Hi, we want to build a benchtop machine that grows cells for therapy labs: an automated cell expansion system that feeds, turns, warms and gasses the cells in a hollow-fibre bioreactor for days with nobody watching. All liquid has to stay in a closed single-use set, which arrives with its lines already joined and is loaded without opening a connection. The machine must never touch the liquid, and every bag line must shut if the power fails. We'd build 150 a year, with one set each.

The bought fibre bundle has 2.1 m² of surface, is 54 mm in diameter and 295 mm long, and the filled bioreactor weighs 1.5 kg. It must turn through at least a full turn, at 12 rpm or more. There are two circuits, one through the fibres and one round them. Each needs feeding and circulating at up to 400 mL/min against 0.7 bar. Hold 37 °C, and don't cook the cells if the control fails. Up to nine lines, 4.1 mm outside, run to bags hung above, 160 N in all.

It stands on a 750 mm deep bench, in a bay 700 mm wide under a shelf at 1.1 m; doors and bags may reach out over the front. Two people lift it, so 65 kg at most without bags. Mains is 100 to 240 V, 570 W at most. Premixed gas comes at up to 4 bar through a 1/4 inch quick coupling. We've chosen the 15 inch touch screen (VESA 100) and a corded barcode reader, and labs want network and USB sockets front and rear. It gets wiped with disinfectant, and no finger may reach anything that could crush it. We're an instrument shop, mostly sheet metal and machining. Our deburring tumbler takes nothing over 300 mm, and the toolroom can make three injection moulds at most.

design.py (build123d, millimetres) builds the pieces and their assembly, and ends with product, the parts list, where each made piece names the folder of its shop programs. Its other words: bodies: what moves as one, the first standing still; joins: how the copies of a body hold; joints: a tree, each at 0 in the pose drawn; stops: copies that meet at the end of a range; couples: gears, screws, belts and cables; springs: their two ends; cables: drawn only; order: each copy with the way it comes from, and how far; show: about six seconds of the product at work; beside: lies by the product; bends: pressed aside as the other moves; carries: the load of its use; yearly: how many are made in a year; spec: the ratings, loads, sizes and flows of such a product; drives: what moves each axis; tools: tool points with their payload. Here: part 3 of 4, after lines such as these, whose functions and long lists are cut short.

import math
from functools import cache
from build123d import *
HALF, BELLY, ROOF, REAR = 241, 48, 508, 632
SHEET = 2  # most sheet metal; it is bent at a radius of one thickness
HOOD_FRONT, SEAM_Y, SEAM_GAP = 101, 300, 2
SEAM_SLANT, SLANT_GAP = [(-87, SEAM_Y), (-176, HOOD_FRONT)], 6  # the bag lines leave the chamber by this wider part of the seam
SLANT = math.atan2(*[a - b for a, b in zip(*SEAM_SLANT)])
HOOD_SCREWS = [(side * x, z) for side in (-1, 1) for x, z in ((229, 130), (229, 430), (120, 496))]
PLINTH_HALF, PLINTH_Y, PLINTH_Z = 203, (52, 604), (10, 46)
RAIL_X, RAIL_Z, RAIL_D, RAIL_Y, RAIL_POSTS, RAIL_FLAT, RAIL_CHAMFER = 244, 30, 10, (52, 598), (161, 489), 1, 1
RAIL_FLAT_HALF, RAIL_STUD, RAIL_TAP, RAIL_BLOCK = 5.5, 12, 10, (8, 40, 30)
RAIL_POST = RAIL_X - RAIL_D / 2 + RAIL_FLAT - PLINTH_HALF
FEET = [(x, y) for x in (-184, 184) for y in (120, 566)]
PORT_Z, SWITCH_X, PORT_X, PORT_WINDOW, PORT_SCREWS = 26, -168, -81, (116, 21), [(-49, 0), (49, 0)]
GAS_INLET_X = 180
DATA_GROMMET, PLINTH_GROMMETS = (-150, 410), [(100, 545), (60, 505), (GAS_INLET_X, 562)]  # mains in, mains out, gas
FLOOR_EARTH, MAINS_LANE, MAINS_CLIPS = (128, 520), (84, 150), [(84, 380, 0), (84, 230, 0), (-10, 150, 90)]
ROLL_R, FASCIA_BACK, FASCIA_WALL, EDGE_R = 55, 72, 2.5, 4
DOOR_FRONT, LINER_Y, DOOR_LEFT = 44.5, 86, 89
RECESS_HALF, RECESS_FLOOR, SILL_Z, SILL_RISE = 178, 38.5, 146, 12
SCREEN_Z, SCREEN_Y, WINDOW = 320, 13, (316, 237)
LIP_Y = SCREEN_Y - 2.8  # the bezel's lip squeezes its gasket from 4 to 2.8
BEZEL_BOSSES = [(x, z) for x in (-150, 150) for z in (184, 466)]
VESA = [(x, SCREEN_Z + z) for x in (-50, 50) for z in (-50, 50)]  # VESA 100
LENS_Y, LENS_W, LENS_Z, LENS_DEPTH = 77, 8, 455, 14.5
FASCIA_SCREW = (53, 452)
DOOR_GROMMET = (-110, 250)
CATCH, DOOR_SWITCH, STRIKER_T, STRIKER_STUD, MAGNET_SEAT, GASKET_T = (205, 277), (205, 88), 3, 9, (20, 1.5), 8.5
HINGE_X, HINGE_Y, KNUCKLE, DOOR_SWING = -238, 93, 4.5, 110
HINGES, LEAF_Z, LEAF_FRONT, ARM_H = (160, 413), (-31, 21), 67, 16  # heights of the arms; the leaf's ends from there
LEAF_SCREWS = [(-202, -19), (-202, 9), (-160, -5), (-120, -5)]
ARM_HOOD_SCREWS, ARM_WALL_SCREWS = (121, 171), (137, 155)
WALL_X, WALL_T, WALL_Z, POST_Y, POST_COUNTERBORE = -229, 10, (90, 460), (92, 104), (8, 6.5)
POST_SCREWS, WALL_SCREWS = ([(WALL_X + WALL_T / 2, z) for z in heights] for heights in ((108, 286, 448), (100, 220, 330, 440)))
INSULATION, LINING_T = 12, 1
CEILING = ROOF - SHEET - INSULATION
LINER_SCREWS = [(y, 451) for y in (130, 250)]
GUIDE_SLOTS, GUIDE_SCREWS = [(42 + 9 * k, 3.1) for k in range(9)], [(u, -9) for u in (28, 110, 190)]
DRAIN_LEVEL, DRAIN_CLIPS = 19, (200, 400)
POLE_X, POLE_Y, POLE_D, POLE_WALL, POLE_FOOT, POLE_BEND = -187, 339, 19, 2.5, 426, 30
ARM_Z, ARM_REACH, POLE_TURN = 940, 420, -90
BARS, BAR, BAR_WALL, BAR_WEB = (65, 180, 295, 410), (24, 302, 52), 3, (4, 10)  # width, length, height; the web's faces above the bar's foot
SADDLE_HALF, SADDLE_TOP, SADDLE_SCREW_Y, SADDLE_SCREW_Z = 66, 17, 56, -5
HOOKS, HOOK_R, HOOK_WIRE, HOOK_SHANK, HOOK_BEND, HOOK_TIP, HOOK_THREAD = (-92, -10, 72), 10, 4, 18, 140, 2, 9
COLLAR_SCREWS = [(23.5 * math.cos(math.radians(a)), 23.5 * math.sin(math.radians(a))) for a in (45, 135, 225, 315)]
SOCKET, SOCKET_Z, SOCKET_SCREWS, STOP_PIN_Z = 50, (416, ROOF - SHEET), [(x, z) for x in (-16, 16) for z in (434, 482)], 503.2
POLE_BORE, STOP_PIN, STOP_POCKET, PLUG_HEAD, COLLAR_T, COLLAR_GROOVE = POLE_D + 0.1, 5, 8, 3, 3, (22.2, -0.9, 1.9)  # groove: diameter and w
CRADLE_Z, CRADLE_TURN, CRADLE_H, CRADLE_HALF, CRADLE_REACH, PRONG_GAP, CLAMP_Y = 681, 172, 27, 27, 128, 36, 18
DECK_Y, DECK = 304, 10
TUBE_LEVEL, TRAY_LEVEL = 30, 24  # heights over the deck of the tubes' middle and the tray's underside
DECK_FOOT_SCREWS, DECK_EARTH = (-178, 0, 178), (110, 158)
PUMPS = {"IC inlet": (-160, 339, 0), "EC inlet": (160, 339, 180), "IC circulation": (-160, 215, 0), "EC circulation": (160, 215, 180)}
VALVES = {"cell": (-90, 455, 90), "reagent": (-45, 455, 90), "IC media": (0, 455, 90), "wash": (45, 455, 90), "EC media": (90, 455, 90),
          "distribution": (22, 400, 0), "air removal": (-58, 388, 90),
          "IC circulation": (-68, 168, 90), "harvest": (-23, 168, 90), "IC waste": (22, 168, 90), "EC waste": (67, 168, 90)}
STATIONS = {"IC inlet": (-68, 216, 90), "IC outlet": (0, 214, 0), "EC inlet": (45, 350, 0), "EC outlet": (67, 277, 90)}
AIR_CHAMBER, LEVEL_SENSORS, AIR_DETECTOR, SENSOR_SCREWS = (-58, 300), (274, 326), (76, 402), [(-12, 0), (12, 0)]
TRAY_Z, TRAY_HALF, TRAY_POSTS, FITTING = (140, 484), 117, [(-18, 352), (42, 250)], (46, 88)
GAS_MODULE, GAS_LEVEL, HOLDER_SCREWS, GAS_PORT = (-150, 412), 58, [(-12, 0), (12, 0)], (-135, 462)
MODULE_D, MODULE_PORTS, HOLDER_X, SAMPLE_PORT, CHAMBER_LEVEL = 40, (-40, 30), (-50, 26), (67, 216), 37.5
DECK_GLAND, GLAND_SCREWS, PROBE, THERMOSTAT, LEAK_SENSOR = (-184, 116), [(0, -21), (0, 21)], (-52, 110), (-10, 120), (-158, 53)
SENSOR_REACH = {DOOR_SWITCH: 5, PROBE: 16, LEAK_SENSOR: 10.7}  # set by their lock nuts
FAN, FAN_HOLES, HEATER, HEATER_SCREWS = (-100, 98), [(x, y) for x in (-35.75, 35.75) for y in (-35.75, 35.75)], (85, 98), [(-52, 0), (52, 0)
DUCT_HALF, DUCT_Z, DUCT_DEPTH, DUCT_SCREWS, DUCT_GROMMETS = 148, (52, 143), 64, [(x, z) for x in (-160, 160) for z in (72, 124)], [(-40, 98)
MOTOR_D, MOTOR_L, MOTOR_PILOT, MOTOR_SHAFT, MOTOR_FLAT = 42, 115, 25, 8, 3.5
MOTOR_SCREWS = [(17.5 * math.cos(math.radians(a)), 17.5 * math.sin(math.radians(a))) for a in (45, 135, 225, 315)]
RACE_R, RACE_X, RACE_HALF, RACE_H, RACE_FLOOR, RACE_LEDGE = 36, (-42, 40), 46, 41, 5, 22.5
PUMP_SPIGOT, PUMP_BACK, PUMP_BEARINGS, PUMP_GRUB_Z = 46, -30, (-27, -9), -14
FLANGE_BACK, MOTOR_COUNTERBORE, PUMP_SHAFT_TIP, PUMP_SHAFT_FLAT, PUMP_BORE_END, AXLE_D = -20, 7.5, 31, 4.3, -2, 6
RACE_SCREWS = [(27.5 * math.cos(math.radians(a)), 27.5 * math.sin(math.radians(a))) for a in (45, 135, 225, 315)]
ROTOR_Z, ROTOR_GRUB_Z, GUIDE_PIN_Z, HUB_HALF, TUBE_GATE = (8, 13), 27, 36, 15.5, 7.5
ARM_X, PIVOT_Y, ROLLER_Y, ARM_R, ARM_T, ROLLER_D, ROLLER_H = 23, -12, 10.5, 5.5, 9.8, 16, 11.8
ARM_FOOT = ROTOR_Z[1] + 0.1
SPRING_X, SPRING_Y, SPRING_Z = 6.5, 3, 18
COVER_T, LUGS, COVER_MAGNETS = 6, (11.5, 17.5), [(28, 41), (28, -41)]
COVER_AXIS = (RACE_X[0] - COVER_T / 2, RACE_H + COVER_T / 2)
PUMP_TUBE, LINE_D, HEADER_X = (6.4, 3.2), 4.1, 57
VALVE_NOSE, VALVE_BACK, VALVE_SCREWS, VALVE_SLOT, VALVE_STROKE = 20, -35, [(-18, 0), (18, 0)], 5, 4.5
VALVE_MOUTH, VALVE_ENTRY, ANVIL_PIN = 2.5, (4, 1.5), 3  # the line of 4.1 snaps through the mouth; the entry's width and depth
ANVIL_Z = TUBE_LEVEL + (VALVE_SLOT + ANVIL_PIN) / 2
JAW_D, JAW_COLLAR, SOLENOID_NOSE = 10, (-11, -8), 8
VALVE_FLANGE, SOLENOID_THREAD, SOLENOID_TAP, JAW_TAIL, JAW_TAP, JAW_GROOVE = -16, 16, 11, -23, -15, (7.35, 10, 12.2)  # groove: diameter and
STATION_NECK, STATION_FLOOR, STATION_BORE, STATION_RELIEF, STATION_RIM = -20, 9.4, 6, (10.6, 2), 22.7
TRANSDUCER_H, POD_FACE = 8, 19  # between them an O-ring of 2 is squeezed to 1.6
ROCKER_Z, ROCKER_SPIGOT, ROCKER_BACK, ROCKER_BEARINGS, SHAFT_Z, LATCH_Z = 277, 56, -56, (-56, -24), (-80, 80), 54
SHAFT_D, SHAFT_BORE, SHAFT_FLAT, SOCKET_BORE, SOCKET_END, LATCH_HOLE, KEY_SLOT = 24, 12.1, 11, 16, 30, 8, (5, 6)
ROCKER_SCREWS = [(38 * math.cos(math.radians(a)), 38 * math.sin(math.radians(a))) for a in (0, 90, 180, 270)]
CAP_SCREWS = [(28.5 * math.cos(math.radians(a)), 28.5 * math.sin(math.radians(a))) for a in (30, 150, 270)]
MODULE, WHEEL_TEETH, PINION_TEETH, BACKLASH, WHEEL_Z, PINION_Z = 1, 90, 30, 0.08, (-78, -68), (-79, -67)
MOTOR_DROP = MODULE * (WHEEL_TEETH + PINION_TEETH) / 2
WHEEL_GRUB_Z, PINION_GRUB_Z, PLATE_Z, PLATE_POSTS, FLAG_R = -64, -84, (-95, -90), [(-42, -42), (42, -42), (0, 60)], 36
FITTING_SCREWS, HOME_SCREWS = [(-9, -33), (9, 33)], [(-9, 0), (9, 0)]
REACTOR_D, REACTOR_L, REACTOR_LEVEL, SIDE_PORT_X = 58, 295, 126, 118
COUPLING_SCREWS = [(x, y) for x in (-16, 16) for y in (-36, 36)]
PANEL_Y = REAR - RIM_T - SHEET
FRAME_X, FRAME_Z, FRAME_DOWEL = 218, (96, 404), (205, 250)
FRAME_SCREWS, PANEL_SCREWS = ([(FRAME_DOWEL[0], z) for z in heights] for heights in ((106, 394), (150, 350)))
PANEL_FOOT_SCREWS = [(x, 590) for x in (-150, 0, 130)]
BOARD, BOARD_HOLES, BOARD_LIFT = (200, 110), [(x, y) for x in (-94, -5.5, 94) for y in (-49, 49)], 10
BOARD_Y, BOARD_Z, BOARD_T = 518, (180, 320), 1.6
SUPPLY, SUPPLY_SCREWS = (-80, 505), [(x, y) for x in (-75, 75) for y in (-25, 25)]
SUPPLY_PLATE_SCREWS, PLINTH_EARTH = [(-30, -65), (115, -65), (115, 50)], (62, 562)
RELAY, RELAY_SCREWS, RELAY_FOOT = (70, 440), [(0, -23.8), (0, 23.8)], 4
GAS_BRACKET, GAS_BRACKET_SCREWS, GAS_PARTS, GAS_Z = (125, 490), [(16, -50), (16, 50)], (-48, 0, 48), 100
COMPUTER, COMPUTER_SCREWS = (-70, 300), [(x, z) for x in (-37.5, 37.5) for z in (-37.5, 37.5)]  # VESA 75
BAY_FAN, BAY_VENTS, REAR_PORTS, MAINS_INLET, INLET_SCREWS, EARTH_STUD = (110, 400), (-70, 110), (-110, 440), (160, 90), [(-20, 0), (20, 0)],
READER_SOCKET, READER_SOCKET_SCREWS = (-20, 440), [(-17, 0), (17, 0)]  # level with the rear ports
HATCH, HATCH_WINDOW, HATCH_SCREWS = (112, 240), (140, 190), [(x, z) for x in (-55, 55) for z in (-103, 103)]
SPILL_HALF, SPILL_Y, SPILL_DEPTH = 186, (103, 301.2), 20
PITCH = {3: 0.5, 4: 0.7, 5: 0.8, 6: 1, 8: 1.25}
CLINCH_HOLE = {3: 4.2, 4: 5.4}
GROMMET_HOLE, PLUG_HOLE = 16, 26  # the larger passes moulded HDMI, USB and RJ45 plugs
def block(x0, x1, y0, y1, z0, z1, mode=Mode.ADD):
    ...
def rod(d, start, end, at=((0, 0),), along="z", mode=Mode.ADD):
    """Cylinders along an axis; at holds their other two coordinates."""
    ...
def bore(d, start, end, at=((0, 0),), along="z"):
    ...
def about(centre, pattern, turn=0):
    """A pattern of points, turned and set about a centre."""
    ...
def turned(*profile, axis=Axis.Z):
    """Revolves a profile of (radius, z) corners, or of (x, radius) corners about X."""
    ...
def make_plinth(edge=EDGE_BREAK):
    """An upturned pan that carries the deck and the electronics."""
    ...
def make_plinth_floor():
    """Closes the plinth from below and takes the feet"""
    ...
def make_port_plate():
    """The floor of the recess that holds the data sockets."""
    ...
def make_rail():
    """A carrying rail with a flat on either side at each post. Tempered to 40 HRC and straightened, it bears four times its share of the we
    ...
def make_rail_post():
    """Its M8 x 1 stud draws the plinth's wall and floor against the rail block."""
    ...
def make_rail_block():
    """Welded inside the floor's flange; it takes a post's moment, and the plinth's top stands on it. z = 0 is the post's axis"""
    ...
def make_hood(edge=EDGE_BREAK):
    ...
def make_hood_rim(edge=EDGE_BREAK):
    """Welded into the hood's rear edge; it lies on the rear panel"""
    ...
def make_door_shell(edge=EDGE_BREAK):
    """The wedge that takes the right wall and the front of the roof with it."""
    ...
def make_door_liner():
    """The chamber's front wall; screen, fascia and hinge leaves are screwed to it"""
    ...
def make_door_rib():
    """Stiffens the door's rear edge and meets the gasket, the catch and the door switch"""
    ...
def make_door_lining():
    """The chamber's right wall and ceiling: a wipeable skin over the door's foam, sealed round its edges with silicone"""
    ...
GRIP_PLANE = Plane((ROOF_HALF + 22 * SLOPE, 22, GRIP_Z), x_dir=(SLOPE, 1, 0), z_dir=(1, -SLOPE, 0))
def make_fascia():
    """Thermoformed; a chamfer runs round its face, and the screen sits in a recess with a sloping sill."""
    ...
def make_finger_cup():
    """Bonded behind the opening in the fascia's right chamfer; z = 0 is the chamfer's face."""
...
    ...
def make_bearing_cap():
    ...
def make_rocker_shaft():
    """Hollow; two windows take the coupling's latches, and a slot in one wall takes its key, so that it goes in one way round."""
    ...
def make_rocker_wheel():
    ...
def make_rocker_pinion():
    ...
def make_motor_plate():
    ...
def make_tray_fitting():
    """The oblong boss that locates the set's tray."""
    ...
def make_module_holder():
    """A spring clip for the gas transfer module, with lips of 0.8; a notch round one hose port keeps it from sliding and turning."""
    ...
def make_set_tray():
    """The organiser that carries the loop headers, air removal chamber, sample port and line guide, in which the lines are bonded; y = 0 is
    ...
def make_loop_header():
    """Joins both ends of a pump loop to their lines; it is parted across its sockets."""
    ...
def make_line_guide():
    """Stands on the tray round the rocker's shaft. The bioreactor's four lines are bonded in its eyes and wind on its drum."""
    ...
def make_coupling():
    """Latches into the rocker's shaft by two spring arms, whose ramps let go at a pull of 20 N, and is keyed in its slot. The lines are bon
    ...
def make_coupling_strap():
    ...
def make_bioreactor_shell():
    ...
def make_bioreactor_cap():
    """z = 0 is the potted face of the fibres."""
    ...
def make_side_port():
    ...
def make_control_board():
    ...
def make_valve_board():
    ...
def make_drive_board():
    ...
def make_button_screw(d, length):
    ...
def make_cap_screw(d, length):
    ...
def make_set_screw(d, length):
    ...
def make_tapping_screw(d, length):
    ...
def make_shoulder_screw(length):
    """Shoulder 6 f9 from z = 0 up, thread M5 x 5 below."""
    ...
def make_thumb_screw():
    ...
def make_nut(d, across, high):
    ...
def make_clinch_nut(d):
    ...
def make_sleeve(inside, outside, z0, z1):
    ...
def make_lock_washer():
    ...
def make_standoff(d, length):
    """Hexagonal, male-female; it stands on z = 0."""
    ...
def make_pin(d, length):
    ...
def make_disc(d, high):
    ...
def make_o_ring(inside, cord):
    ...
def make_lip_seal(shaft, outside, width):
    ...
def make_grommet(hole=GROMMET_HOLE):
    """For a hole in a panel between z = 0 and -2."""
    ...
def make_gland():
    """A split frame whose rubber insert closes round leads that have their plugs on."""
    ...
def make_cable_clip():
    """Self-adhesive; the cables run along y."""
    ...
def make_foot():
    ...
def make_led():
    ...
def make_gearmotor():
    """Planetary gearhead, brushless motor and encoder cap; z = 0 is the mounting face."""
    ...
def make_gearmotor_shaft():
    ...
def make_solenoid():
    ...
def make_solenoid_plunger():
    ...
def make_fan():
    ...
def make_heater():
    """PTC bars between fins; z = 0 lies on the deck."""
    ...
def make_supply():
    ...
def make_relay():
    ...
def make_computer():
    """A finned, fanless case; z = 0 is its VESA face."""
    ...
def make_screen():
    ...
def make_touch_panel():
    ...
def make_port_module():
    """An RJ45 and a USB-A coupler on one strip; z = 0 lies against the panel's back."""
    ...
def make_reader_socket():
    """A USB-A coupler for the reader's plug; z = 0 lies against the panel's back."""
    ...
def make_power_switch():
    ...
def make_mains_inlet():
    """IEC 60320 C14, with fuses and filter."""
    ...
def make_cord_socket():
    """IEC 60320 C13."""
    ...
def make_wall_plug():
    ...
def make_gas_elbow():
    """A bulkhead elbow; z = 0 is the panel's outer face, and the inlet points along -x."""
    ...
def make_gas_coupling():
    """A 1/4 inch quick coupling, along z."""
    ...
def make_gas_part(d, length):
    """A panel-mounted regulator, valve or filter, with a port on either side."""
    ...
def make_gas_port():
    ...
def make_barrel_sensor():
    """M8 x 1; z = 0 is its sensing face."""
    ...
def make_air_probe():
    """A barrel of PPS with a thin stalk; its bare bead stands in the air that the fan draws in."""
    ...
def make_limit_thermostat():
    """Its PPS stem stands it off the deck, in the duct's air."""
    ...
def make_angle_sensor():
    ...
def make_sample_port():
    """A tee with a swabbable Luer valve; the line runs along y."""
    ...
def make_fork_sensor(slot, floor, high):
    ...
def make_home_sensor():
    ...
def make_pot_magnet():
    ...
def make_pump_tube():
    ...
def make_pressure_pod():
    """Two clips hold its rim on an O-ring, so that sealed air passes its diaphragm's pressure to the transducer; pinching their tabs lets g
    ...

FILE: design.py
def make_air_chamber():
    """Upright, with a side inlet, an outlet below and a vent on top."""
    level = CHAMBER_LEVEL
    with BuildPart() as part:
        rod(22, -38, 38, [(0, level)], "y")
        rod(7, -44, 44, [(0, level)], "y")
        rod(7, -16, 0, [(6, level)], "x")
        block(-8, 8, -14, 14, TRAY_LEVEL + TRAY_WALL, level - 6)
        bore(19, -36, 36, [(0, level)], "y")
        bore(LINE_D, -44, 44, [(0, level)], "y")
        bore(LINE_D, -16, 0, [(6, level)], "x")
    return part.part


def make_gas_module():
    with BuildPart() as part:
        rod(MODULE_D, -55, 55, along="x")
        rod(7, 55, 65, [(-10, 0), (10, 0)], "x")
        rod(7, 0, 28, [(x, 0) for x in MODULE_PORTS], "y")
    return part.part


def make_fibre_bundle():
    """Potted at both ends; the medium outside the fibres flows round its waist."""
    r, half = REACTOR_D / 2 - 2.05, REACTOR_L / 2
    with BuildPart() as part:
        turned((-half, 0), (-half, r), (10 - half, r), (10 - half, r - 2), (half - 10, r - 2), (half - 10, r), (half, r), (half, 0), axis=Axis.X)
    return part.part


# Places

X, Y, Z = (1, 0, 0), (0, 1, 0), (0, 0, 1)
LEFT, FRONT, DOWN = (-1, 0, 0), (0, -1, 0), (0, 0, -1)
FACING = {X: Rot(0, 90, 0), LEFT: Rot(0, -90, 0), Y: Rot(-90, 0, 0), FRONT: Rot(90, 0, 0), Z: Rot(0, 0, 0), DOWN: Rot(180, 0, 0)}


def at(x, y, z, facing=Z):
    """A place whose own z axis points the given way."""
    return Pos(x, y, z) * FACING[facing]


def on_deck(x, z, turn=0):
    return at(x, DECK_Y, z, FRONT) * Rot(0, 0, turn)


def each(frames, points, level, facing=Z):
    """A pattern of places at one level, in each of several frames."""
    return [frame * at(x, y, level, facing) for frame in frames for x, y in points]


def upright(points, y, facing):
    """Places on a panel that stands across the cabinet."""
    return [at(x, y, z, facing) for x, z in points]


HERE, CENTRE = [Pos()], [(0, 0)]
DECK_AT, ROCKER_AT = [on_deck(0, 0)], [on_deck(0, ROCKER_Z)]
PUMP_AT, VALVE_AT, STATION_AT = ([on_deck(*place) for place in table.values()] for table in (PUMPS, VALVES, STATIONS))
ROTOR_AT = [pump * Rot(0, 0, -90) for pump in PUMP_AT]
ARM_AT = [rotor * Rot(0, 0, turn) for rotor in ROTOR_AT for turn in (0, 180)]
PINION_AT = ROCKER_AT[0] * Pos(0, -MOTOR_DROP) * Rot(0, 0, 90)
REACTOR_AT = ROCKER_AT[0] * Pos(0, 0, REACTOR_LEVEL)
SENSOR_AT = [on_deck(AIR_CHAMBER[0], z) for z in LEVEL_SENSORS] + [on_deck(*AIR_DETECTOR)]
HINGE_AT = [Pos(HINGE_X, HINGE_Y, z) for z in HINGES]
LENS_AT = [Pos(0, LENS_Y, 0) * Rot(0, 0, turn) for turn in (0, 180)]
POLE_AT = Pos(POLE_X, POLE_Y, 0) * Rot(0, 0, POLE_TURN)
BAR_AT = [POLE_AT * Pos(reach, 0, ARM_Z) for reach in BARS]
CRADLE_AT = Pos(POLE_X, POLE_Y, CRADLE_Z) * Rot(0, 0, CRADLE_TURN)
BOARD_AT = [Plane((side * (FRAME_X - BOARD_LIFT), BOARD_Y, z), x_dir=(0, -side, 0), z_dir=(-side, 0, 0)).location for side, z in ((-1, BOARD_Z[0]), (-1, BOARD_Z[1]), (1, BOARD_Z[1]))]
CONTROL_AT, VALVE_BOARD_AT, DRIVE_AT = BOARD_AT
PORTS_AT = [at(PORT_X, PLINTH_Y[0] + 2 * SHEET, PORT_Z, FRONT), at(REAR_PORTS[0], PANEL_Y, REAR_PORTS[1], FRONT) * Rot(0, 180, 0)]
READER_SOCKET_AT = at(READER_SOCKET[0], PANEL_Y, READER_SOCKET[1], Y)
INLET_AT = at(MAINS_INLET[0], PANEL_Y + SHEET, MAINS_INLET[1], FRONT) * Rot(0, 180, 0)
ELBOW_AT = at(GAS_INLET_X, PLINTH_Y[1], PORT_Z, Y)  # its inlet points inward, behind the plinth
GAS_AT = [at(GAS_BRACKET[0] + SHEET, GAS_BRACKET[1] + y, GAS_Z, X) for y in GAS_PARTS]
GAS_SIZES = (32, 26, 22)
RAIL_AT = [at(side * PLINTH_HALF, y, RAIL_Z, (side, 0, 0)) for side in (-1, 1) for y in RAIL_POSTS]
FRAME_HOLES, PANEL_HOLES, HATCH_HOLES = mirrored(FRAME_SCREWS), mirrored(PANEL_SCREWS), about(HATCH, HATCH_SCREWS)
GUIDE_AT = Pos(*SEAM_SLANT[0], CEILING) * Rot(0, 0, -90 - math.degrees(SLANT))
TOP, UNDER, WALL_PLUG = PLINTH_Z[1], PLINTH_Z[1] - SHEET, (20, 700)
EARTH_AT = [at(EARTH_STUD[0], PANEL_Y, EARTH_STUD[1], FRONT), at(*PLINTH_EARTH, TOP), at(*FLOOR_EARTH, PLINTH_Z[0] + SHEET), at(DECK_EARTH[0], DECK_Y + DECK, DECK_EARTH[1], Y)]
BAR_FOOT = BAR_WEB[0] - BAR[2]

if __name__ == "__main__":
    assembly = Compound(children=[
        make_plinth(),  # Plinth-1
        make_plinth_floor(),  # Plinth floor-1
        at(PORT_X, PLINTH_Y[0] + 2 * SHEET, PORT_Z, FRONT) * make_port_plate(),  # Port plate-1
        *[place * make_port_module() for place in PORTS_AT],  # Port module
        READER_SOCKET_AT * make_reader_socket(),  # Reader socket-1
        *[place * make_cap_screw(4, 8) for place in each(PORTS_AT, PORT_SCREWS, SHEET) + each([READER_SOCKET_AT], READER_SOCKET_SCREWS, SHEET)],  # Port screw
        at(SWITCH_X, PLINTH_Y[0], PORT_Z, FRONT) * make_power_switch(),  # Power switch-1
        *[Pos(x, y, 0) * make_foot() for x, y in FEET],  # Foot
        *[place * make_nut(8, 13, 6.8) for place in each(HERE, FEET, PLINTH_Z[0] + SHEET)],  # Foot nut
        *[Pos(side * RAIL_X, sum(RAIL_Y) / 2, RAIL_Z) * Rot(-90, 0, 0) * make_rail() for side in (-1, 1)],  # Rail
        *[place * make_rail_post() for place in RAIL_AT],  # Rail post
        *[place * make_button_screw(4, 16) for place in each(RAIL_AT, CENTRE, RAIL_POST + RAIL_D - 2 * RAIL_FLAT)],  # Rail screw
        *[Pos(side * (PLINTH_HALF - 2 * SHEET - RAIL_BLOCK[0] / 2), y, RAIL_Z) * make_rail_block() for side in (-1, 1) for y in RAIL_POSTS],  # Rail block
        *[place * make_grommet() for place in each(HERE, PLINTH_GROMMETS, TOP)],  # Plinth grommet
        at(*DATA_GROMMET, TOP) * make_grommet(PLUG_HOLE),  # Data grommet-1
        *[at(x, y, UNDER, DOWN) * Rot(0, 0, turn) * make_cable_clip() for x, y, turn in MAINS_CLIPS],  # Mains clip
        ELBOW_AT * make_gas_elbow(),  # Gas elbow-1
        ELBOW_AT * at(-70, 0, 26, LEFT) * make_gas_coupling(),  # Gas coupling-1
        ELBOW_AT * at(0, 0, -SHEET, DOWN) * make_nut(12, 18, 6),  # Elbow nut-1

        DECK_AT[0] * make_deck(),  # Deck-1
        *[at(x, DECK_Y + DECK / 2, UNDER, DOWN) * make_cap_screw(5, 12) for x in DECK_FOOT_SCREWS],  # Deck screw
        *[Pos(0, 0, sum(FRAME_Z) / 2) * Rot(0, turn, 0) * make_side_frame() for turn in (180, 0)],  # Side frame
        *[place * make_pin(4, 12) for place in upright(mirrored([FRAME_DOWEL]), DECK_Y + 2, Y)],  # Frame dowel
        *[place * make_button_screw(4, 16) for place in upright(FRAME_HOLES, DECK_Y, FRONT)],  # Frame screw
        *[place * make_clinch_nut(4) for place in upright(FRAME_HOLES, DECK_Y + DECK + SHEET, Y)],  # Frame front nut
        *[place * make_clinch_nut(4) for place in upright(PANEL_HOLES, PANEL_Y - SHEET, FRONT)],  # Frame nut
        make_rear_panel(),  # Rear panel-1
        *[place * make_button_screw(4, 8) for place in upright(PANEL_HOLES, PANEL_Y + SHEET, Y)],  # Panel screw
        *[place * make_clinch_nut(4) for place in each(HERE, PANEL_FOOT_SCREWS, TOP + SHEET)],  # Panel foot nut
        *[place * make_clinch_nut(4) for place in upright(HOOD_SCREWS, PANEL_Y, FRONT)],  # Hood nut
        *[place * make_button_screw(4, 8) for place in each(HERE, PANEL_FOOT_SCREWS + about(GAS_BRACKET, GAS_BRACKET_SCREWS), UNDER, DOWN)],  # Base screw
        at(HATCH[0], PANEL_Y + SHEET, HATCH[1], Y) * make_service_hatch(),  # Service hatch-1
        *[place * make_clinch_nut(4) for place in upright(HATCH_HOLES, PANEL_Y, FRONT)],  # Hatch nut
        *[place * make_lock_washer() for place in upright(HATCH_HOLES, PANEL_Y + 2 * SHEET, Y)],  # Hatch lock washer
        *[place * make_button_screw(4, 8) for place in upright(HATCH_HOLES, PANEL_Y + 2 * SHEET + 0.5, Y)],  # Hatch screw
        make_hood(),  # Hood-1
        make_hood_rim(),  # Hood rim-1
        *[place * make_lock_washer() for place in upright(HOOD_SCREWS, REAR, Y)],  # Hood lock washer
        *[place * make_button_screw(4, 8) for place in upright(HOOD_SCREWS, REAR + 0.5, Y)],  # Hood screw
        *[at(-HALF, y, z, LEFT) * make_button_screw(4, 10) for z in HINGES for y in ARM_HOOD_SCREWS],  # Side screw

        make_chamber_wall(),  # Chamber wall-1
        *[place * make_cap_screw(5, 20) for place in upright(WALL_SCREWS, DECK_Y + DECK, Y)],  # Wall screw
        make_hinge_post(),  # Hinge post-1
        *[place * make_cap_screw(4, 12) for place in upright(POST_SCREWS, POST_Y[0] + POST_COUNTERBORE[1], FRONT)],  # Post screw
        *[place * make_hinge_arm() for place in HINGE_AT],  # Hinge arm
        *[place * Pos(0, 0, ARM_H / 2) * make_hinge_bush() for place in HINGE_AT],  # Hinge bush
        *[at(WALL_X + WALL_T, y, z, X) * make_button_screw(5, 16) for z in HINGES for y in ARM_WALL_SCREWS],  # Arm screw
        at(-214.5, POST_Y[0], sum(WALL_Z) / 2, FRONT) * make_hinge_gasket(),  # Hinge gasket-1
        Pos(SHEET - HALF, 244, sum(WALL_Z) / 2) * Plane.YZ.location * make_wall_foam(),  # Wall foam-1
        make_roof_liner(),  # Roof liner-1
        *[at(WALL_X + WALL_T + SHEET, y, z, X) * make_button_screw(4, 10) for y, z in LINER_SCREWS],  # Roof screw
        Pos(0, 0, CEILING) * make_hood_roof_foam(),  # Hood roof foam-1
        GUIDE_AT * make_tubing_guide(),  # Tubing guide-1
        *[place * make_tapping_screw(2.9, 9.5) for place in each([GUIDE_AT], GUIDE_SCREWS, -SHEET, DOWN)],  # Guide screw
        *[at(WALL_X + WALL_T, DECK_Y - DRAIN_LEVEL, z, X) * Rot(0, 0, 90) * make_cable_clip() for z in DRAIN_CLIPS],  # Line clip
        DECK_AT[0] * make_drip_rail(),  # Drip rail-1
        DECK_AT[0] * make_deck_seal(),  # Deck seal-1
        DECK_AT[0] * make_door_gasket(),  # Door gasket-1
        Pos(0, 70, TOP) * make_sill_gasket(),  # Sill gasket-1
        at(0, sum(SPILL_Y) / 2, TOP + SPILL_DEPTH + SPILL_WALL, DOWN) * make_spill_tray(),  # Spill tray-1
        on_deck(*CATCH) * Pos(0, 0, -MAGNET_SEAT[1]) * make_pot_magnet(),  # Door magnet-1
        on_deck(*DECK_GLAND) * make_gland(),  # Deck gland-1
        *[place * make_cap_screw(4, 20) for place in each([on_deck(*DECK_GLAND)], GLAND_SCREWS, 12)],  # Gland screw

        make_door_shell(),  # Door shell-1
        make_door_liner(),  # Door liner-1
        make_door_rib(),  # Door rib-1
        at(CATCH[0], SEAM_Y - SEAM_GAP, CATCH[1], Y) * make_striker(),  # Striker-1
        at(CATCH[0], SEAM_Y - SEAM_GAP - 4, CATCH[1], FRONT) * make_nut(4, 7, 3.2),  # Striker nut-1
        at(HALF - 2 * SHEET, *FASCIA_SCREW, LEFT) * make_clinch_nut(3),  # Door nut-1
        at(HALF, *FASCIA_SCREW, X) * make_button_screw(3, 8),  # Door screw-1
        *[place * make_hinge_leaf() for place in HINGE_AT],  # Hinge leaf
        *[place * Pos(0, 0, LEAF_Z[0] + 1) * make_pin(4, 50) for place in HINGE_AT],  # Hinge pin
        *[place * make_button_screw(5, 12) for z in HINGES for place in upright(about((0, z), LEAF_SCREWS), LINER_Y + SHEET, Y)],  # Leaf screw
        make_fascia(),  # Fascia-1
        GRIP_PLANE.location * make_finger_cup(),  # Finger cup-1
        make_bezel(),  # Bezel-1
        *[place * make_sleeve(4, 5, -8, 0) for place in upright(BEZEL_BOSSES, RECESS_FLOOR, Y)],  # Bezel insert
        at(0, LIP_Y, SCREEN_Z, Y) * make_screen_gasket(),  # Screen gasket-1
        make_screen(),  # Screen-1
        make_touch_panel(),  # Touch panel-1
        *[place * make_standoff(4, 45) for place in upright(BEZEL_BOSSES, RECESS_FLOOR + FASCIA_WALL, Y)],  # Fascia standoff
        *[place * make_standoff(4, 30) for place in upright(VESA, LINER_Y - 30, Y)],  # Screen standoff
        *[place * make_button_screw(4, 10) for place in upright(BEZEL_BOSSES + VESA, LINER_Y + SHEET, Y)],  # Liner screw
        at(DOOR_GROMMET[0], LINER_Y + SHEET, DOOR_GROMMET[1], Y) * make_grommet(PLUG_HOLE),  # Door grommet-1
        *[place * make_status_lens() for place in LENS_AT],  # Status lens
        *[place * SHOULDER_PLANE.offset(-LENS_DEPTH - 1).location * make_led() for place in LENS_AT],  # Status lamp

        at(0, LINER_Y, 0, FRONT) * make_door_front_foam(),  # Door front foam-1
        Pos(HALF - SHEET - INSULATION, 191, ROCKER_Z) * Plane.YZ.location * make_door_side_foam(),  # Door side foam-1
        Pos(0, 0, CEILING) * make_door_roof_foam(),  # Door roof foam-1
        make_door_lining(),  # Door lining-1

        *[place * make_pump_race() for place in PUMP_AT],  # Pump race
        *[place * make_pump_housing() for place in PUMP_AT],  # Pump housing
        *[place * make_button_screw(4, 25) for place in each(PUMP_AT, RACE_SCREWS, RACE_FLOOR)],  # Race screw
        *[place * make_gearmotor() for place in each(PUMP_AT, CENTRE, PUMP_BACK)],  # Pump motor
        *[place * make_gearmotor_shaft() for place in each(ROTOR_AT, CENTRE, PUMP_BACK)],  # Pump motor shaft
        *[place * make_cap_screw(4, 20) for place in each(PUMP_AT, MOTOR_SCREWS, -16)],  # Pump motor screw
        *[place * make_pump_shaft() for place in ROTOR_AT],  # Pump shaft
        *[place * at(0, MOTOR_FLAT + 4, PUMP_GRUB_Z, Y) * make_set_screw(4, 4) for place in ROTOR_AT],  # Shaft set screw
        *[place * Pos(0, 0, z) * make_sleeve(18.4, 24, 0, 5) for place in PUMP_AT for z in PUMP_BEARINGS],  # Pump bearing outer ring
        *[place * Pos(0, 0, z) * make_sleeve(15, 17.9, 0, 5) for place in PUMP_AT for z in PUMP_BEARINGS],  # Pump bearing inner ring
        *[place * make_sleeve(20, 24.8, -1, 0) for place in each(PUMP_AT, CENTRE, PUMP_BEARINGS[0])],  # Pump wave washer
        *[place * make_lip_seal(15, 24, 5) for place in each(PUMP_AT, CENTRE, -1)],  # Pump seal
        *[place * make_pump_rotor() for place in ROTOR_AT],  # Pump rotor
        *[place * at(0, PUMP_SHAFT_FLAT + 5, ROTOR_GRUB_Z, Y) * make_set_screw(4, 5) for place in ROTOR_AT],  # Rotor set screw
        *[place * at(0, -32.5, GUIDE_PIN_Z, Y) * make_pin(4, 65) for place in ROTOR_AT],  # Guide pin
        *[place * make_roller_arm() for place in ARM_AT],  # Roller arm
        *[place * make_shoulder_screw(10) for place in each(ARM_AT, [(ARM_X, PIVOT_Y)], ROTOR_Z[1])],  # Pivot screw
        *[place * at(SPRING_X, SPRING_Y, SPRING_Z, X) * make_roller_spring() for place in ARM_AT],  # Roller spring
        *[place * make_roller() for place in each(ARM_AT, [(ARM_X, ROLLER_Y)], ARM_FOOT + ARM_T + 0.1)],  # Roller
        *[place * make_shoulder_screw(12) for place in each(ARM_AT, [(ARM_X, ROLLER_Y)], ARM_FOOT + ARM_T)],  # Roller axle
        *[place * make_pump_cover() for place in PUMP_AT],  # Pump cover
        *[place * at(COVER_AXIS[0], -LUGS[1], COVER_AXIS[1], Y) * make_pin(3, 2 * LUGS[1]) for place in PUMP_AT],  # Cover pin
        *[place * make_disc(6, 3) for place in each(PUMP_AT, COVER_MAGNETS, RACE_H)],  # Cover magnet
        *[place * make_disc(6, 3) for place in each(PUMP_AT, COVER_MAGNETS[:1], RACE_H - 3)],  # Race magnet
        *[place * make_disc(5, 25) for place in each(PUMP_AT, COVER_MAGNETS[1:], RACE_H - 25.5)],  # Cover switch

        *[place * make_valve_body() for place in VALVE_AT],  # Valve body
        *[place * at(0, -9, ANVIL_Z, Y) * make_pin(ANVIL_PIN, 18) for place in VALVE_AT],  # Anvil pin
        *[place * make_valve_jaw() for place in VALVE_AT],  # Valve jaw
        *[place * make_o_ring(7, 1.5) for place in each(VALVE_AT, CENTRE, sum(JAW_GROOVE[1:]) / 2)],  # Jaw O-ring
        *[place * make_valve_spring() for place in each(VALVE_AT, CENTRE, VALVE_BACK + SOLENOID_NOSE)],  # Valve spring
        *[place * make_solenoid() for place in each(VALVE_AT, CENTRE, VALVE_BACK)],  # Solenoid
        *[place * make_solenoid_plunger() for place in each(VALVE_AT, CENTRE, VALVE_BACK)],  # Solenoid plunger
        *[place * make_cap_screw(3, 14) for place in each(VALVE_AT, VALVE_SCREWS, VALVE_FLANGE, DOWN)],  # Valve screw

        ROCKER_AT[0] * make_rocker_housing(),  # Rocker housing-1
        *[place * make_cap_screw(5, 16) for place in each(ROCKER_AT, ROCKER_SCREWS, FLANGE_BACK, DOWN)],  # Housing screw
        ROCKER_AT[0] * make_rocker_shaft(),  # Rocker shaft-1
        *[ROCKER_AT[0] * Pos(0, 0, z) * make_sleeve(32.6, 47, 0, 12) for z in ROCKER_BEARINGS],  # Rocker bearing outer ring
        *[ROCKER_AT[0] * Pos(0, 0, z) * make_sleeve(25, 32, 0, 12) for z in ROCKER_BEARINGS],  # Rocker bearing inner ring
        ROCKER_AT[0] * Pos(0, 0, -8) * make_lip_seal(25, 35, 7),  # Rocker seal-1
        ROCKER_AT[0] * Pos(0, 0, ROCKER_BACK - SHEET) * make_bearing_cap(),  # Bearing cap-1
        *[place * make_cap_screw(3, 8) for place in each(ROCKER_AT, CAP_SCREWS, ROCKER_BACK - SHEET, DOWN)],  # Cap screw
        ROCKER_AT[0] * make_rocker_wheel(),  # Rocker wheel-1
        ROCKER_AT[0] * at(0, SHAFT_FLAT + 8, WHEEL_GRUB_Z, Y) * make_set_screw(5, 8),  # Wheel set screw-1
        ROCKER_AT[0] * Pos(0, FLAG_R, WHEEL_Z[0] - 6) * make_pin(3, 14),  # Home flag-1
        PINION_AT * make_rocker_pinion(),  # Rocker pinion-1
        PINION_AT * at(0, MOTOR_FLAT + 6, PINION_GRUB_Z, Y) * make_set_screw(4, 6),  # Pinion set screw-1
        PINION_AT * Pos(0, 0, PLATE_Z[0]) * make_gearmotor(),  # Rocker motor-1
        PINION_AT * Pos(0, 0, PLATE_Z[0]) * make_gearmotor_shaft(),  # Rocker motor shaft-1
        *[place * make_button_screw(4, 12) for place in each([PINION_AT], MOTOR_SCREWS, PLATE_Z[1])],  # Rocker motor screw
        ROCKER_AT[0] * make_motor_plate(),  # Motor plate-1
        *[place * make_standoff(5, -DECK - PLATE_Z[1]) for place in each(ROCKER_AT, PLATE_POSTS, -DECK, DOWN)],  # Plate standoff
        *[place * make_cap_screw(5, 12) for place in each(ROCKER_AT, PLATE_POSTS, PLATE_Z[0], DOWN)],  # Plate screw
        ROCKER_AT[0] * Pos(0, FLAG_R, PLATE_Z[1]) * make_home_sensor(),  # Home sensor-1
        *[place * make_button_screw(3, 8) for place in each(ROCKER_AT, about((0, FLAG_R), HOME_SCREWS), PLATE_Z[1] + 3)],  # Home screw
        ROCKER_AT[0] * Pos(0, 0, SHAFT_Z[0]) * make_disc(12, 3),  # Angle magnet-1
        ROCKER_AT[0] * Pos(0, 0, PLATE_Z[1]) * make_angle_sensor(),  # Angle sensor-1
        *[place * make_button_screw(3, 8) for place in each(ROCKER_AT, HOME_SCREWS, PLATE_Z[1] + 3)],  # Angle screw
        ROCKER_AT[0] * make_tray_fitting(),  # Tray fitting-1
        *[place * make_cap_screw(4, 20) for place in each(ROCKER_AT, FITTING_SCREWS, 12)],  # Fitting screw

        *[place * make_pressure_station() for place in STATION_AT],  # Pressure station
        *[place * make_nut(12, 18, 6) for place in each(STATION_AT, CENTRE, -DECK, DOWN)],  # Station nut
        *[place * make_disc(19, TRANSDUCER_H) for place in each(STATION_AT[::2], CENTRE, STATION_FLOOR)],  # Inlet transducer
        *[place * make_disc(19, TRANSDUCER_H) for place in each(STATION_AT[1::2], CENTRE, STATION_FLOOR)],  # Outlet transducer
        *[place * make_o_ring(15.2, 2) for place in each(STATION_AT, CENTRE, (STATION_FLOOR + TRANSDUCER_H + POD_FACE) / 2)],  # Pod O-ring
        *[place * make_fork_sensor(22.4, 26, 46) for place in SENSOR_AT[:2]],  # Level sensor
        SENSOR_AT[2] * make_fork_sensor(LINE_D - 0.7, 27.5, 36),  # Air detector-1
        *[place * make_cap_screw(3, 16) for place in each(SENSOR_AT, SENSOR_SCREWS, -DECK, DOWN)],  # Sensor screw
        on_deck(*DOOR_SWITCH) * Pos(0, 0, SENSOR_REACH[DOOR_SWITCH]) * make_barrel_sensor(),  # Door switch-1
        on_deck(*PROBE) * Pos(0, 0, SENSOR_REACH[PROBE]) * make_air_probe(),  # Temperature probe-1
        on_deck(*LEAK_SENSOR) * Pos(0, 0, SENSOR_REACH[LEAK_SENSOR]) * make_barrel_sensor(),  # Leak sensor-1
        *[on_deck(*place) * Pos(0, 0, level) * make_nut(8, 13, 4) for place, level in zip(SENSOR_REACH, (0, 0, -DECK - 4))],  # Sensor nut
        on_deck(*GAS_MODULE) * make_module_holder(),  # Module holder-1
        *[place * make_cap_screw(4, 14) for place in each([on_deck(*GAS_MODULE)], HOLDER_SCREWS, 5)],  # Holder screw
        on_deck(*GAS_PORT) * make_gas_port(),  # Gas port-1
        on_deck(*GAS_PORT) * at(0, 0, -DECK, DOWN) * make_nut(12, 18, 6),  # Gas port nut-1
        *[place * make_standoff(4, TRAY_LEVEL) for place in each(DECK_AT, TRAY_POSTS, 0)],  # Tray post
        *[place * make_thumb_screw() for place in each(DECK_AT, TRAY_POSTS, TRAY_LEVEL + TRAY_WALL)],  # Tray screw

        on_deck(*FAN) * at(0, 0, -DECK, DOWN) * make_fan(),  # Chamber fan-1
        *[place * make_cap_screw(4, 30) for place in each([on_deck(*FAN)], FAN_HOLES, -DECK - 25, DOWN)],  # Chamber fan screw
        on_deck(*HEATER) * at(0, 0, -DECK, DOWN) * make_heater(),  # Heater-1
        *[place * make_cap_screw(4, 12) for place in each([on_deck(*HEATER)], HEATER_SCREWS, -DECK - 3, DOWN)],  # Heater screw
        on_deck(*THERMOSTAT) * at(0, 0, -DECK, DOWN) * make_limit_thermostat(),  # Limit thermostat-1
        DECK_AT[0] * make_heater_duct(),  # Heater duct-1
        *[place * make_cap_screw(4, 10) for place in each(DECK_AT, DUCT_SCREWS, -DECK - SHEET, DOWN)],  # Duct screw
        *[place * make_grommet() for place in each(DECK_AT, DUCT_GROMMETS, -DECK - DUCT_DEPTH, DOWN)],  # Duct grommet

        CONTROL_AT * make_control_board(),  # Control board-1
        VALVE_BOARD_AT * make_valve_board(),  # Valve board-1
        DRIVE_AT * make_drive_board(),  # Drive board-1
        *[place * make_sleeve(3, CLINCH_HOLE[3], 0, BOARD_LIFT) for place in each(BOARD_AT, BOARD_HOLES, -BOARD_LIFT)],  # Board standoff
        *[place * make_button_screw(3, 8) for place in each(BOARD_AT, BOARD_HOLES, BOARD_T)],  # Board screw
        Pos(*SUPPLY, TOP) * make_supply_plate(),  # Supply plate-1
        Pos(*SUPPLY, TOP + SHEET) * make_supply(),  # Power supply-1
        Pos(*RELAY, TOP) * make_relay(),  # Heater relay-1
        *[place * make_button_screw(4, 6) for place in each(HERE, about(SUPPLY, SUPPLY_SCREWS), TOP, DOWN)],  # Supply screw
        *[place * make_button_screw(4, 8) for place in each(HERE, about(SUPPLY, SUPPLY_PLATE_SCREWS), TOP + SHEET)],  # Supply plate screw
        *[place * make_button_screw(4, 10) for place in each(HERE, about(RELAY, RELAY_SCREWS), TOP + RELAY_FOOT)],  # Relay screw
        *[place * make_clinch_nut(4) for place in each(HERE, about(SUPPLY, SUPPLY_PLATE_SCREWS) + about(RELAY, RELAY_SCREWS), UNDER, DOWN)],  # Plinth nut
        at(COMPUTER[0], PANEL_Y, COMPUTER[1], FRONT) * make_computer(),  # Computer-1
        *[place * make_button_screw(4, 8) for place in upright(about(COMPUTER, COMPUTER_SCREWS), PANEL_Y + SHEET, Y)],  # Computer screw
        at(BAY_FAN[0], PANEL_Y, BAY_FAN[1], FRONT) * make_fan(),  # Bay fan-1
        *[place * make_tapping_screw(4.8, 16) for place in upright(about(BAY_FAN, FAN_HOLES), PANEL_Y + SHEET, Y)],  # Bay fan screw
        INLET_AT * make_mains_inlet(),  # Mains inlet-1
        *[place * make_button_screw(3, 8) for place in each([INLET_AT], INLET_SCREWS, 3)],  # Inlet screw
        *[place * make_clinch_nut(3) for place in each([INLET_AT], INLET_SCREWS, -SHEET, DOWN)],  # Inlet nut
        INLET_AT * make_cord_socket(),  # Cord socket-1
        Pos(*WALL_PLUG, 0) * make_wall_plug(),  # Wall plug-1
        *[place * make_disc(4, 12) for place in each(EARTH_AT[:3], CENTRE, -SHEET)],  # Earth stud
        *[place * make_lock_washer() for place in EARTH_AT],  # Earth lock washer
        *[place * make_nut(4, 7, 3.2) for place in each(EARTH_AT[:3], CENTRE, 0.5)],  # Earth nut
        EARTH_AT[3] * Pos(0, 0, 0.5) * make_button_screw(4, 8),  # Earth screw-1
        Pos(*GAS_BRACKET, TOP) * make_gas_bracket(),  # Gas bracket-1
        *[place * make_clinch_nut(4) for place in each(HERE, about(GAS_BRACKET, GAS_BRACKET_SCREWS), TOP + SHEET)],  # Bracket nut
        GAS_AT[2] * make_gas_part(GAS_SIZES[0], 44),  # Gas regulator-1
        GAS_AT[1] * make_gas_part(GAS_SIZES[1], 48),  # Gas valve-1
        GAS_AT[0] * make_gas_part(GAS_SIZES[2], 36),  # Gas filter-1
        *[place * make_nut(12, 18, 6) for place in each(GAS_AT, CENTRE, -SHEET, DOWN)],  # Gas nut

        on_deck(0, sum(TRAY_Z) / 2) * make_set_tray(),  # Set tray-1
        *[place * make_loop_header() for place in PUMP_AT],  # Loop header
        ROCKER_AT[0] * make_line_guide(),  # Line guide-1
        on_deck(*SAMPLE_PORT) * make_sample_port(),  # Sample port-1
        *[place * make_pump_tube() for place in PUMP_AT],  # Pump tube
        *[place * make_pressure_pod() for place in STATION_AT],  # Pressure pod
        on_deck(*AIR_CHAMBER) * make_air_chamber(),  # Air removal chamber-1
        on_deck(*GAS_MODULE) * Pos(0, 0, GAS_LEVEL) * make_gas_module(),  # Gas transfer module-1
        ROCKER_AT[0] * make_coupling(),  # Coupling-1
        ROCKER_AT[0] * make_coupling_strap(),  # Coupling strap-1
        *[place * make_tapping_screw(2.9, 13) for place in each(ROCKER_AT, COUPLING_SCREWS, REACTOR_LEVEL + 4)],  # Strap screw
        REACTOR_AT * make_bioreactor_shell(),  # Bioreactor shell-1
        REACTOR_AT * make_fibre_bundle(),  # Fibre bundle-1
        *[REACTOR_AT * at(side * REACTOR_L / 2, 0, 0, (side, 0, 0)) * make_bioreactor_cap() for side in (-1, 1)],  # Bioreactor cap
        *[REACTOR_AT * at(side * SIDE_PORT_X, -REACTOR_D / 2, 0, FRONT) * make_side_port() for side in (-1, 1)],  # Side port

        Pos(POLE_X, POLE_Y, 0) * make_pole_socket(),  # Pole socket-1
        *[place * make_button_screw(6, 20) for place in each([on_deck(POLE_X, 0)], SOCKET_SCREWS, 0)],  # Socket screw
        Pos(POLE_X, POLE_Y, ROOF) * make_pole_collar(),  # Pole collar-1
        Pos(POLE_X, POLE_Y, ROOF + 0.5) * make_o_ring(18.5, 2),  # Pole O-ring-1
        *[place * make_button_screw(4, 12) for place in each([Pos(POLE_X, POLE_Y)], COLLAR_SCREWS, ROOF + COLLAR_T)],  # Collar screw
        POLE_AT * make_pole(),  # Pole-1
        POLE_AT * at(0, -16, STOP_PIN_Z, Y) * make_sleeve(3, STOP_PIN, 0, 32),  # Pole stop pin-1
        POLE_AT * at(ARM_REACH, 0, ARM_Z, X) * make_pole_plug(),  # Pole plug-1
        *[place * make_saddle() for place in BAR_AT],  # Saddle
        *[place * Pos(0, 0, POLE_D / 2 + 6) * make_set_screw(6, 6) for place in BAR_AT],  # Saddle set screw
        *[place * make_hanger_bar() for place in BAR_AT],  # Hanger bar
        *[place * at(side * BAR[0] / 2, way * SADDLE_SCREW_Y, SADDLE_SCREW_Z, (side, 0, 0)) * make_button_screw(3, 10) for side in (-1, 1) for place in BAR_AT for way in (-1, 1)],  # Bar screw
        *[place * make_bag_hook() for place in each(BAR_AT, [(0, y) for y in HOOKS], BAR_WEB[1] - BAR[2])],  # Bag hook
        *[place * make_nut(4, 7, 2) for place in each(BAR_AT, [(0, y) for y in HOOKS], BAR_FOOT, DOWN)],  # Hook nut
        CRADLE_AT * make_cradle(),  # Cradle-1
        CRADLE_AT * make_cradle_cap(),  # Cradle cap-1
        *[CRADLE_AT * at(-14, side * CLAMP_Y, CRADLE_H / 2, LEFT) * make_cap_screw(5, 25) for side in (-1, 1)],  # Clamp screw
        CRADLE_AT * make_reader(),  # Reader-1
        CRADLE_AT * make_reader_nose(),  # Reader nose-1
        CRADLE_AT * make_reader_boot(),  # Reader boot-1
    ])


# Product

def point(frame, x=0.0, y=0.0, z=0.0):
    return [round(v, 3) for v in (frame * Pos(x, y, z)).position]


def way(frame, direction):
    return [round(b - a, 3) for a, b in zip(point(frame), point(frame, *direction))]


def copies(name, count, group=0):
    """The names of count copies of a piece; group counts sets of that many."""
    return [f"{name}-{group * count + k + 1}" for k in range(count)]


def made(name, material, finish, **more):
    return {name: {"folder": name.lower().replace(" ", "_"), "material": material, "finish": finish, **more}}


def bought(what, *names, **more):
    return {name: {"bought": what, **more} for name in names}


def unit(what, name, finish, material, grams, *threads, **more):
    return bought(what, name, finish=finish, material=material, grams=grams, **({"threads": sum(threads, [])} if threads else {}), **more)


def thread(d, z0, z1, places=CENTRE, male=False, pitch=None):
    return [{"male": male, "d": d, "pitch": pitch or PITCH[d], "from": [x, y, z0], "to": [x, y, z1]} for x, y in places]


def standoff(name, d, length):
    return unit(f"hexagon standoff M{d}x{length} male-female", name, "stainless steel", "stainless steel 303", round(length * d * 0.08), thread(d, 0, -8, male=True), thread(d, length, length - 11))


CREAM, DARK, BLACK, SILVER, STEEL = "#e6e3d3 paint", "#2d2e33 paint", "#2a2427 paint", "anodised aluminium", "stainless steel"
ALU, ALU_SHEET, STEEL_SHEET, SS_BAR, SS = "aluminium 6061-T6", "aluminium 5052-H32", "steel DC01", "stainless steel 303", "stainless steel 304"
ACETAL, BRONZE = "acetal (POM)", "phosphor bronze"
PUMP_MOTOR = "brushless gear motor 42 mm 24 V 50 W 20:1 with Hall sensors and encoder"
ROCKER_MOTOR = "brushless gear motor 42 mm 24 V 20 W 50:1 with Hall sensors and encoder"
SOLENOID = "tubular pull solenoid 30 mm 24 V 24 W pull-in, 3 W hold, with Hall position sensor"
SCREEN, READER, GAS_INLET = "open-frame 15 inch touch monitor 24 V 15 W", "corded barcode reader 5 V 2 W", "bulkhead gas elbow M12x1 with 1/4 inch quick coupling"
BARREL = thread(8, 0, -30, male=True, pitch=1)
GAS_NECK = thread(12, 0, -10, male=True, pitch=1)

pieces = {
    **made("Plinth", STEEL_SHEET, DARK), **made("Plinth floor", STEEL_SHEET, DARK), **made("Port plate", STEEL_SHEET, DARK),
    **made("Rail", "stainless steel 420", STEEL), **made("Rail post", SS_BAR, STEEL), **made("Rail block", "mild steel S235", DARK), **made("Deck", ALU, SILVER, threads=thread(8, 0, -DECK, SENSOR_REACH, pitch=1)),
    **made("Side frame", STEEL_SHEET, "zinc steel"), **made("Rear panel", STEEL_SHEET, CREAM), **made("Hood", ALU_SHEET, CREAM), **made("Hood rim", ALU_SHEET, CREAM),
    **made("Service hatch", STEEL_SHEET, CREAM), **made("Roof liner", ALU_SHEET, CREAM), **made("Door lining", ALU_SHEET, CREAM), **made("Tubing guide", "PA12", "white plastic"),
    **made("Drip rail", ALU, SILVER), **made("Deck seal", "rubber EPDM", "dark grey rubber"),
    **made("Chamber wall", ALU, SILVER), **made("Hinge post", ALU, CREAM), **made("Hinge arm", SS, STEEL), **made("Hinge leaf", SS, STEEL), **made("Hinge bush", BRONZE, "bronze"),
    **made("Door shell", ALU_SHEET, CREAM), **made("Door liner", ALU_SHEET, CREAM), **made("Door rib", ALU_SHEET, CREAM),
    **made("Striker", "stainless steel 430", STEEL), **made("Fascia", "ABS", "#e6e3d3 plastic"), **made("Finger cup", "PA12", "#e6e3d3 plastic"), **made("Bezel", "ABS", "#24272c plastic"),
    **made("Status lens", "PC", "#77797c plastic"), **made("Spill tray", "ABS", "white plastic"),
    **made("Door gasket", "foam", "light grey rubber"), **made("Hinge gasket", "foam", "light grey rubber"), **made("Sill gasket", "foam", "dark grey rubber"), **made("Screen gasket", "foam", "black rubber"),
    **{k: v for name in ("Wall foam", "Hood roof foam", "Door front foam", "Door side foam", "Door roof foam") for k, v in made(name, "foam", "light grey plastic").items()},
    **made("Pump race", ALU, SILVER), **made("Pump housing", ALU, SILVER), **made("Pump shaft", SS_BAR, STEEL), **made("Pump rotor", ALU, "blue anodised aluminium"),
    **made("Roller arm", ALU, SILVER), **made("Roller", ACETAL, "white plastic"), **made("Roller spring", "spring steel", "zinc steel"), **made("Pump cover", "PC", "clear"),
    **made("Valve body", ALU, "black anodised aluminium"), **made("Valve jaw", SS_BAR, STEEL), **made("Valve spring", "spring steel", "zinc steel"), **made("Pressure station", ALU, SILVER),
    **made("Rocker housing", ALU, SILVER), **made("Bearing cap", SS, STEEL), **made("Rocker shaft", SS_BAR, STEEL), **made("Rocker wheel", "steel C45", "blackened steel"),
    **made("Rocker pinion", "steel C45", "blackened steel"), **made("Motor plate", ALU, SILVER), **made("Tray fitting", ACETAL, "black plastic"), **made("Module holder", "PA12", "black plastic"),
    **made("Heater duct", ALU_SHEET, "aluminium"), **made("Supply plate", STEEL_SHEET, "zinc steel"), **made("Gas bracket", STEEL_SHEET, "zinc steel"),
    **made("Control board", "FR4", "green"), **made("Valve board", "FR4", "green"), **made("Drive board", "FR4", "green"),
    **made("Set tray", "PETG", "white plastic"), **made("Loop header", "PVC", "white plastic"), **made("Line guide", "PA12", "white plastic"), **made("Coupling", "PA12", "white plastic"), **made("Coupling strap", "PA12", "white plastic"),
    **made("Bioreactor shell", "PC", "clear"), **made("Bioreactor cap", "PC", "clear"), **made("Side port", "PC", "clear"),
    **made("Pole socket", ALU, SILVER), **made("Pole collar", SS_BAR, STEEL), **made("Pole", SS, "polished stainless steel"), **made("Pole plug", SS_BAR, STEEL),
    **made("Saddle", ALU, SILVER), **made("Hanger bar", "aluminium 6063-T6", BLACK), **made("Bag hook", SS, STEEL), **made("Cradle", ALU, BLACK), **made("Cradle cap", ALU, BLACK),

    **bought("ISO7380 M3x8", "Door screw", "Home screw", "Angle screw", "Board screw", "Inlet screw"), **bought("ISO7380 M3x10", "Bar screw"), **bought("ISO7380 M4x6", "Supply screw"),
    **bought("ISO7380 M4x8", "Panel screw", "Base screw", "Hood screw", "Hatch screw", "Computer screw", "Supply plate screw", "Earth screw"), **bought("ISO7380 M4x10", "Side screw", "Relay screw", "Liner screw", "Roof screw"),
    **bought("ISO7380 M4x12", "Rocker motor screw", "Collar screw"), **bought("ISO7380 M4x25", "Race screw"), **bought("ISO7380 M4x16", "Rail screw", "Frame screw"),
    **bought("ISO7380 M5x16", "Arm screw"), **bought("ISO7380 M5x12", "Leaf screw"), **bought("ISO7380 M6x20", "Socket screw"),
    **bought("ISO4762 M3x8", "Cap screw"), **bought("ISO4762 M3x14", "Valve screw"), **bought("ISO4762 M3x16", "Sensor screw"), **bought("ISO4762 M4x8", "Port screw"),
    **bought("ISO4762 M4x10", "Duct screw"), **bought("ISO4762 M4x12", "Heater screw", "Post screw"), **bought("ISO4762 M4x14", "Holder screw"),
    **bought("ISO4762 M4x20", "Fitting screw", "Gland screw"), **bought("ISO4762 M4x30", "Chamber fan screw"), **bought("ISO4762 M5x12", "Deck screw", "Plate screw"),
    **bought("ISO4762 M5x16", "Housing screw"), **bought("ISO4762 M5x20", "Wall screw"), **bought("ISO4762 M5x25", "Clamp screw"),
    **bought("ISO4026 M4x4", "Shaft set screw"), **bought("ISO4026 M4x5", "Rotor set screw"), **bought("ISO4026 M4x6", "Pinion set screw"),
    **bought("ISO4026 M5x8", "Wheel set screw"), **bought("ISO4026 M6x6", "Saddle set screw"), **bought("TAPPING 2.9x9.5", "Guide screw"), **bought("TAPPING 2.9x13", "Strap screw"), **bought("TAPPING 4.8x16", "Bay fan screw"),
    **bought("ISO4032 M8", "Foot nut"), **bought("ISO4032 M4", "Earth nut", "Striker nut"), **bought("ISO4035 M4", "Hook nut"), **bought("ISO4035 M8x1", "Sensor nut"),
    **bought("ISO4035 M12x1", "Elbow nut", "Station nut", "Gas port nut", "Gas nut"),
    **bought("CLINCH M4", "Frame nut", "Frame front nut", "Hatch nut", "Panel foot nut", "Hood nut", "Bracket nut", "Plinth nut"), **bought("CLINCH M3", "Door nut", "Inlet nut"),
    **bought("STANDOFF M3x10", "Board standoff"), **bought("STUD M4x12", "Earth stud"), **bought("INSERT M4x8", "Bezel insert"), **bought("ISO2338 4x12", "Frame dowel"), **bought("ISO2338 3x18", "Anvil pin"),
    **bought("ISO2338 4x50", "Hinge pin"), **bought("ISO2338 4x65", "Guide pin"), **bought("ISO2338 3x35", "Cover pin"), **bought("ISO2338 3x14", "Home flag"),
    **bought("BEARING 6802", "Pump bearing outer ring", "Pump bearing inner ring"), **bought("BEARING 6005", "Rocker bearing outer ring", "Rocker bearing inner ring"),
    **bought("ORING 7x1.5", "Jaw O-ring"), **bought("ORING 18.5x2", "Pole O-ring"), **bought("MAGNET 6x3", "Cover magnet", "Race magnet"), **bought("LED 5", "Status lamp"),
    **standoff("Fascia standoff", 4, 45), **standoff("Screen standoff", 4, 30), **standoff("Tray post", 4, TRAY_LEVEL), **standoff("Plate standoff", 5, 80),
    **unit("shoulder screw 6 x 10 M5 with locking patch", "Pivot screw", STEEL, SS_BAR, 4, thread(5, 0, -5, male=True)),
    **unit("shoulder screw 6 x 12 M5 with locking patch", "Roller axle", STEEL, SS_BAR, 5, thread(5, 0, -5, male=True)),
    **unit("knurled thumb screw DIN 464 M4x8", "Tray screw", STEEL, SS_BAR, 8, thread(4, 0, -8, male=True)),
    **{k: v for name in ("Earth lock washer", "Hood lock washer", "Hatch lock washer") for k, v in unit("toothed lock washer DIN 6797 A4.3", name, STEEL, "stainless spring steel 301", 0.1).items()},
    **unit("socket cap sealing screw M4x20 with O-ring under the head", "Pump motor screw", STEEL, SS, 2.5, thread(4, 0, -20, male=True)),
    **unit("wave washer for a bore of 25, 15 N at 1 mm", "Pump wave washer", "steel", "spring steel", 0.3),
    **unit("slotted spring pin ISO 8752 5x32", "Pole stop pin", STEEL, "stainless spring steel 301", 2),
    **unit("rubber foot 30 x 10 with M8 stud", "Foot", "black rubber", "rubber NR", 16, thread(8, PLINTH_Z[0], 21, male=True)),
    **{k: v for name in ("Plinth grommet", "Duct grommet") for k, v in unit("rubber grommet 16 x 10", name, "black rubber", "rubber EPDM", 2).items()},
    **{k: v for name in ("Data grommet", "Door grommet") for k, v in unit("slit rubber grommet 26 x 20", name, "black rubber", "rubber EPDM", 3).items()},
    **unit("split cable entry gland for leads with plugs, hole 26", "Deck gland", "black plastic", "PA6 V0", 22),
    **{k: v for name in ("Mains clip", "Line clip") for k, v in unit("self-adhesive cable clip 15 x 7", name, "white plastic", "PA6", 1).items()},
    **unit("O-ring 15.2 x 2, silicone 40 Shore A", "Pod O-ring", "red rubber", "silicone", 0.2), **unit("magnet 12 x 3, magnetised across", "Angle magnet", "nickel steel", "steel", 2.5),
    **unit("rotary lip seal 15x24x5", "Pump seal", "black rubber", "rubber NBR", 3), **unit("rotary lip seal 25x35x7", "Rocker seal", "black rubber", "rubber NBR", 6),
    **unit("pot magnet 12 x 4.5 with M4 stud, 55 N", "Door magnet", "nickel steel", "steel", 5, thread(4, 0, -8, male=True)),

    **unit(PUMP_MOTOR, "Pump motor", "black paint", "steel", 760, thread(4, 0, -8, MOTOR_SCREWS)), **unit(PUMP_MOTOR, "Pump motor shaft", "steel", "steel", 14),
    **unit(ROCKER_MOTOR, "Rocker motor", "black paint", "steel", 780, thread(4, 0, -8, MOTOR_SCREWS)), **unit(ROCKER_MOTOR, "Rocker motor shaft", "steel", "steel", 14),
    **unit(SOLENOID, "Solenoid", "zinc steel", "steel", 230, thread(SOLENOID_THREAD, 0, SOLENOID_NOSE, male=True, pitch=1)), **unit(SOLENOID, "Solenoid plunger", STEEL, "stainless steel 430", 19, thread(4, 12, 18, male=True)),
    **unit(SCREEN, "Screen", "black paint", "steel", 2100, [{"male": False, "d": 4, "pitch": PITCH[4], "from": [x, LINER_Y - 30, z], "to": [x, LINER_Y - 40, z]} for x, z in VESA]),
    **unit(SCREEN, "Touch panel", "#8f8d88 plastic", "glass", 430),
    **unit(READER, "Reader", "#e8e8ea plastic", "PC-ABS", 125), **unit(READER, "Reader nose", "#23456e plastic", "PC-ABS", 12), **unit(READER, "Reader boot", "#23456e plastic", "PC-ABS", 10),
    **unit("enclosed power supply 100-240 V to 24 V 320 W", "Power supply", "aluminium", "aluminium", 900, thread(4, 0, 6, SUPPLY_SCREWS)),
    **unit("solid-state relay 240 V 10 A, 5 V input", "Heater relay", "black plastic", "PBT-GF30 V0", 90),
    **unit("fanless computer 24 V 15 W with four USB and two network ports", "Computer", "dark grey paint", "aluminium", 1000, thread(4, 0, 8, COMPUTER_SCREWS)),
    **unit("insulated PTC air heater in a PPS frame, 100-240 V 250 W with thermostat and thermal fuse", "Heater", "aluminium", "aluminium", 220),
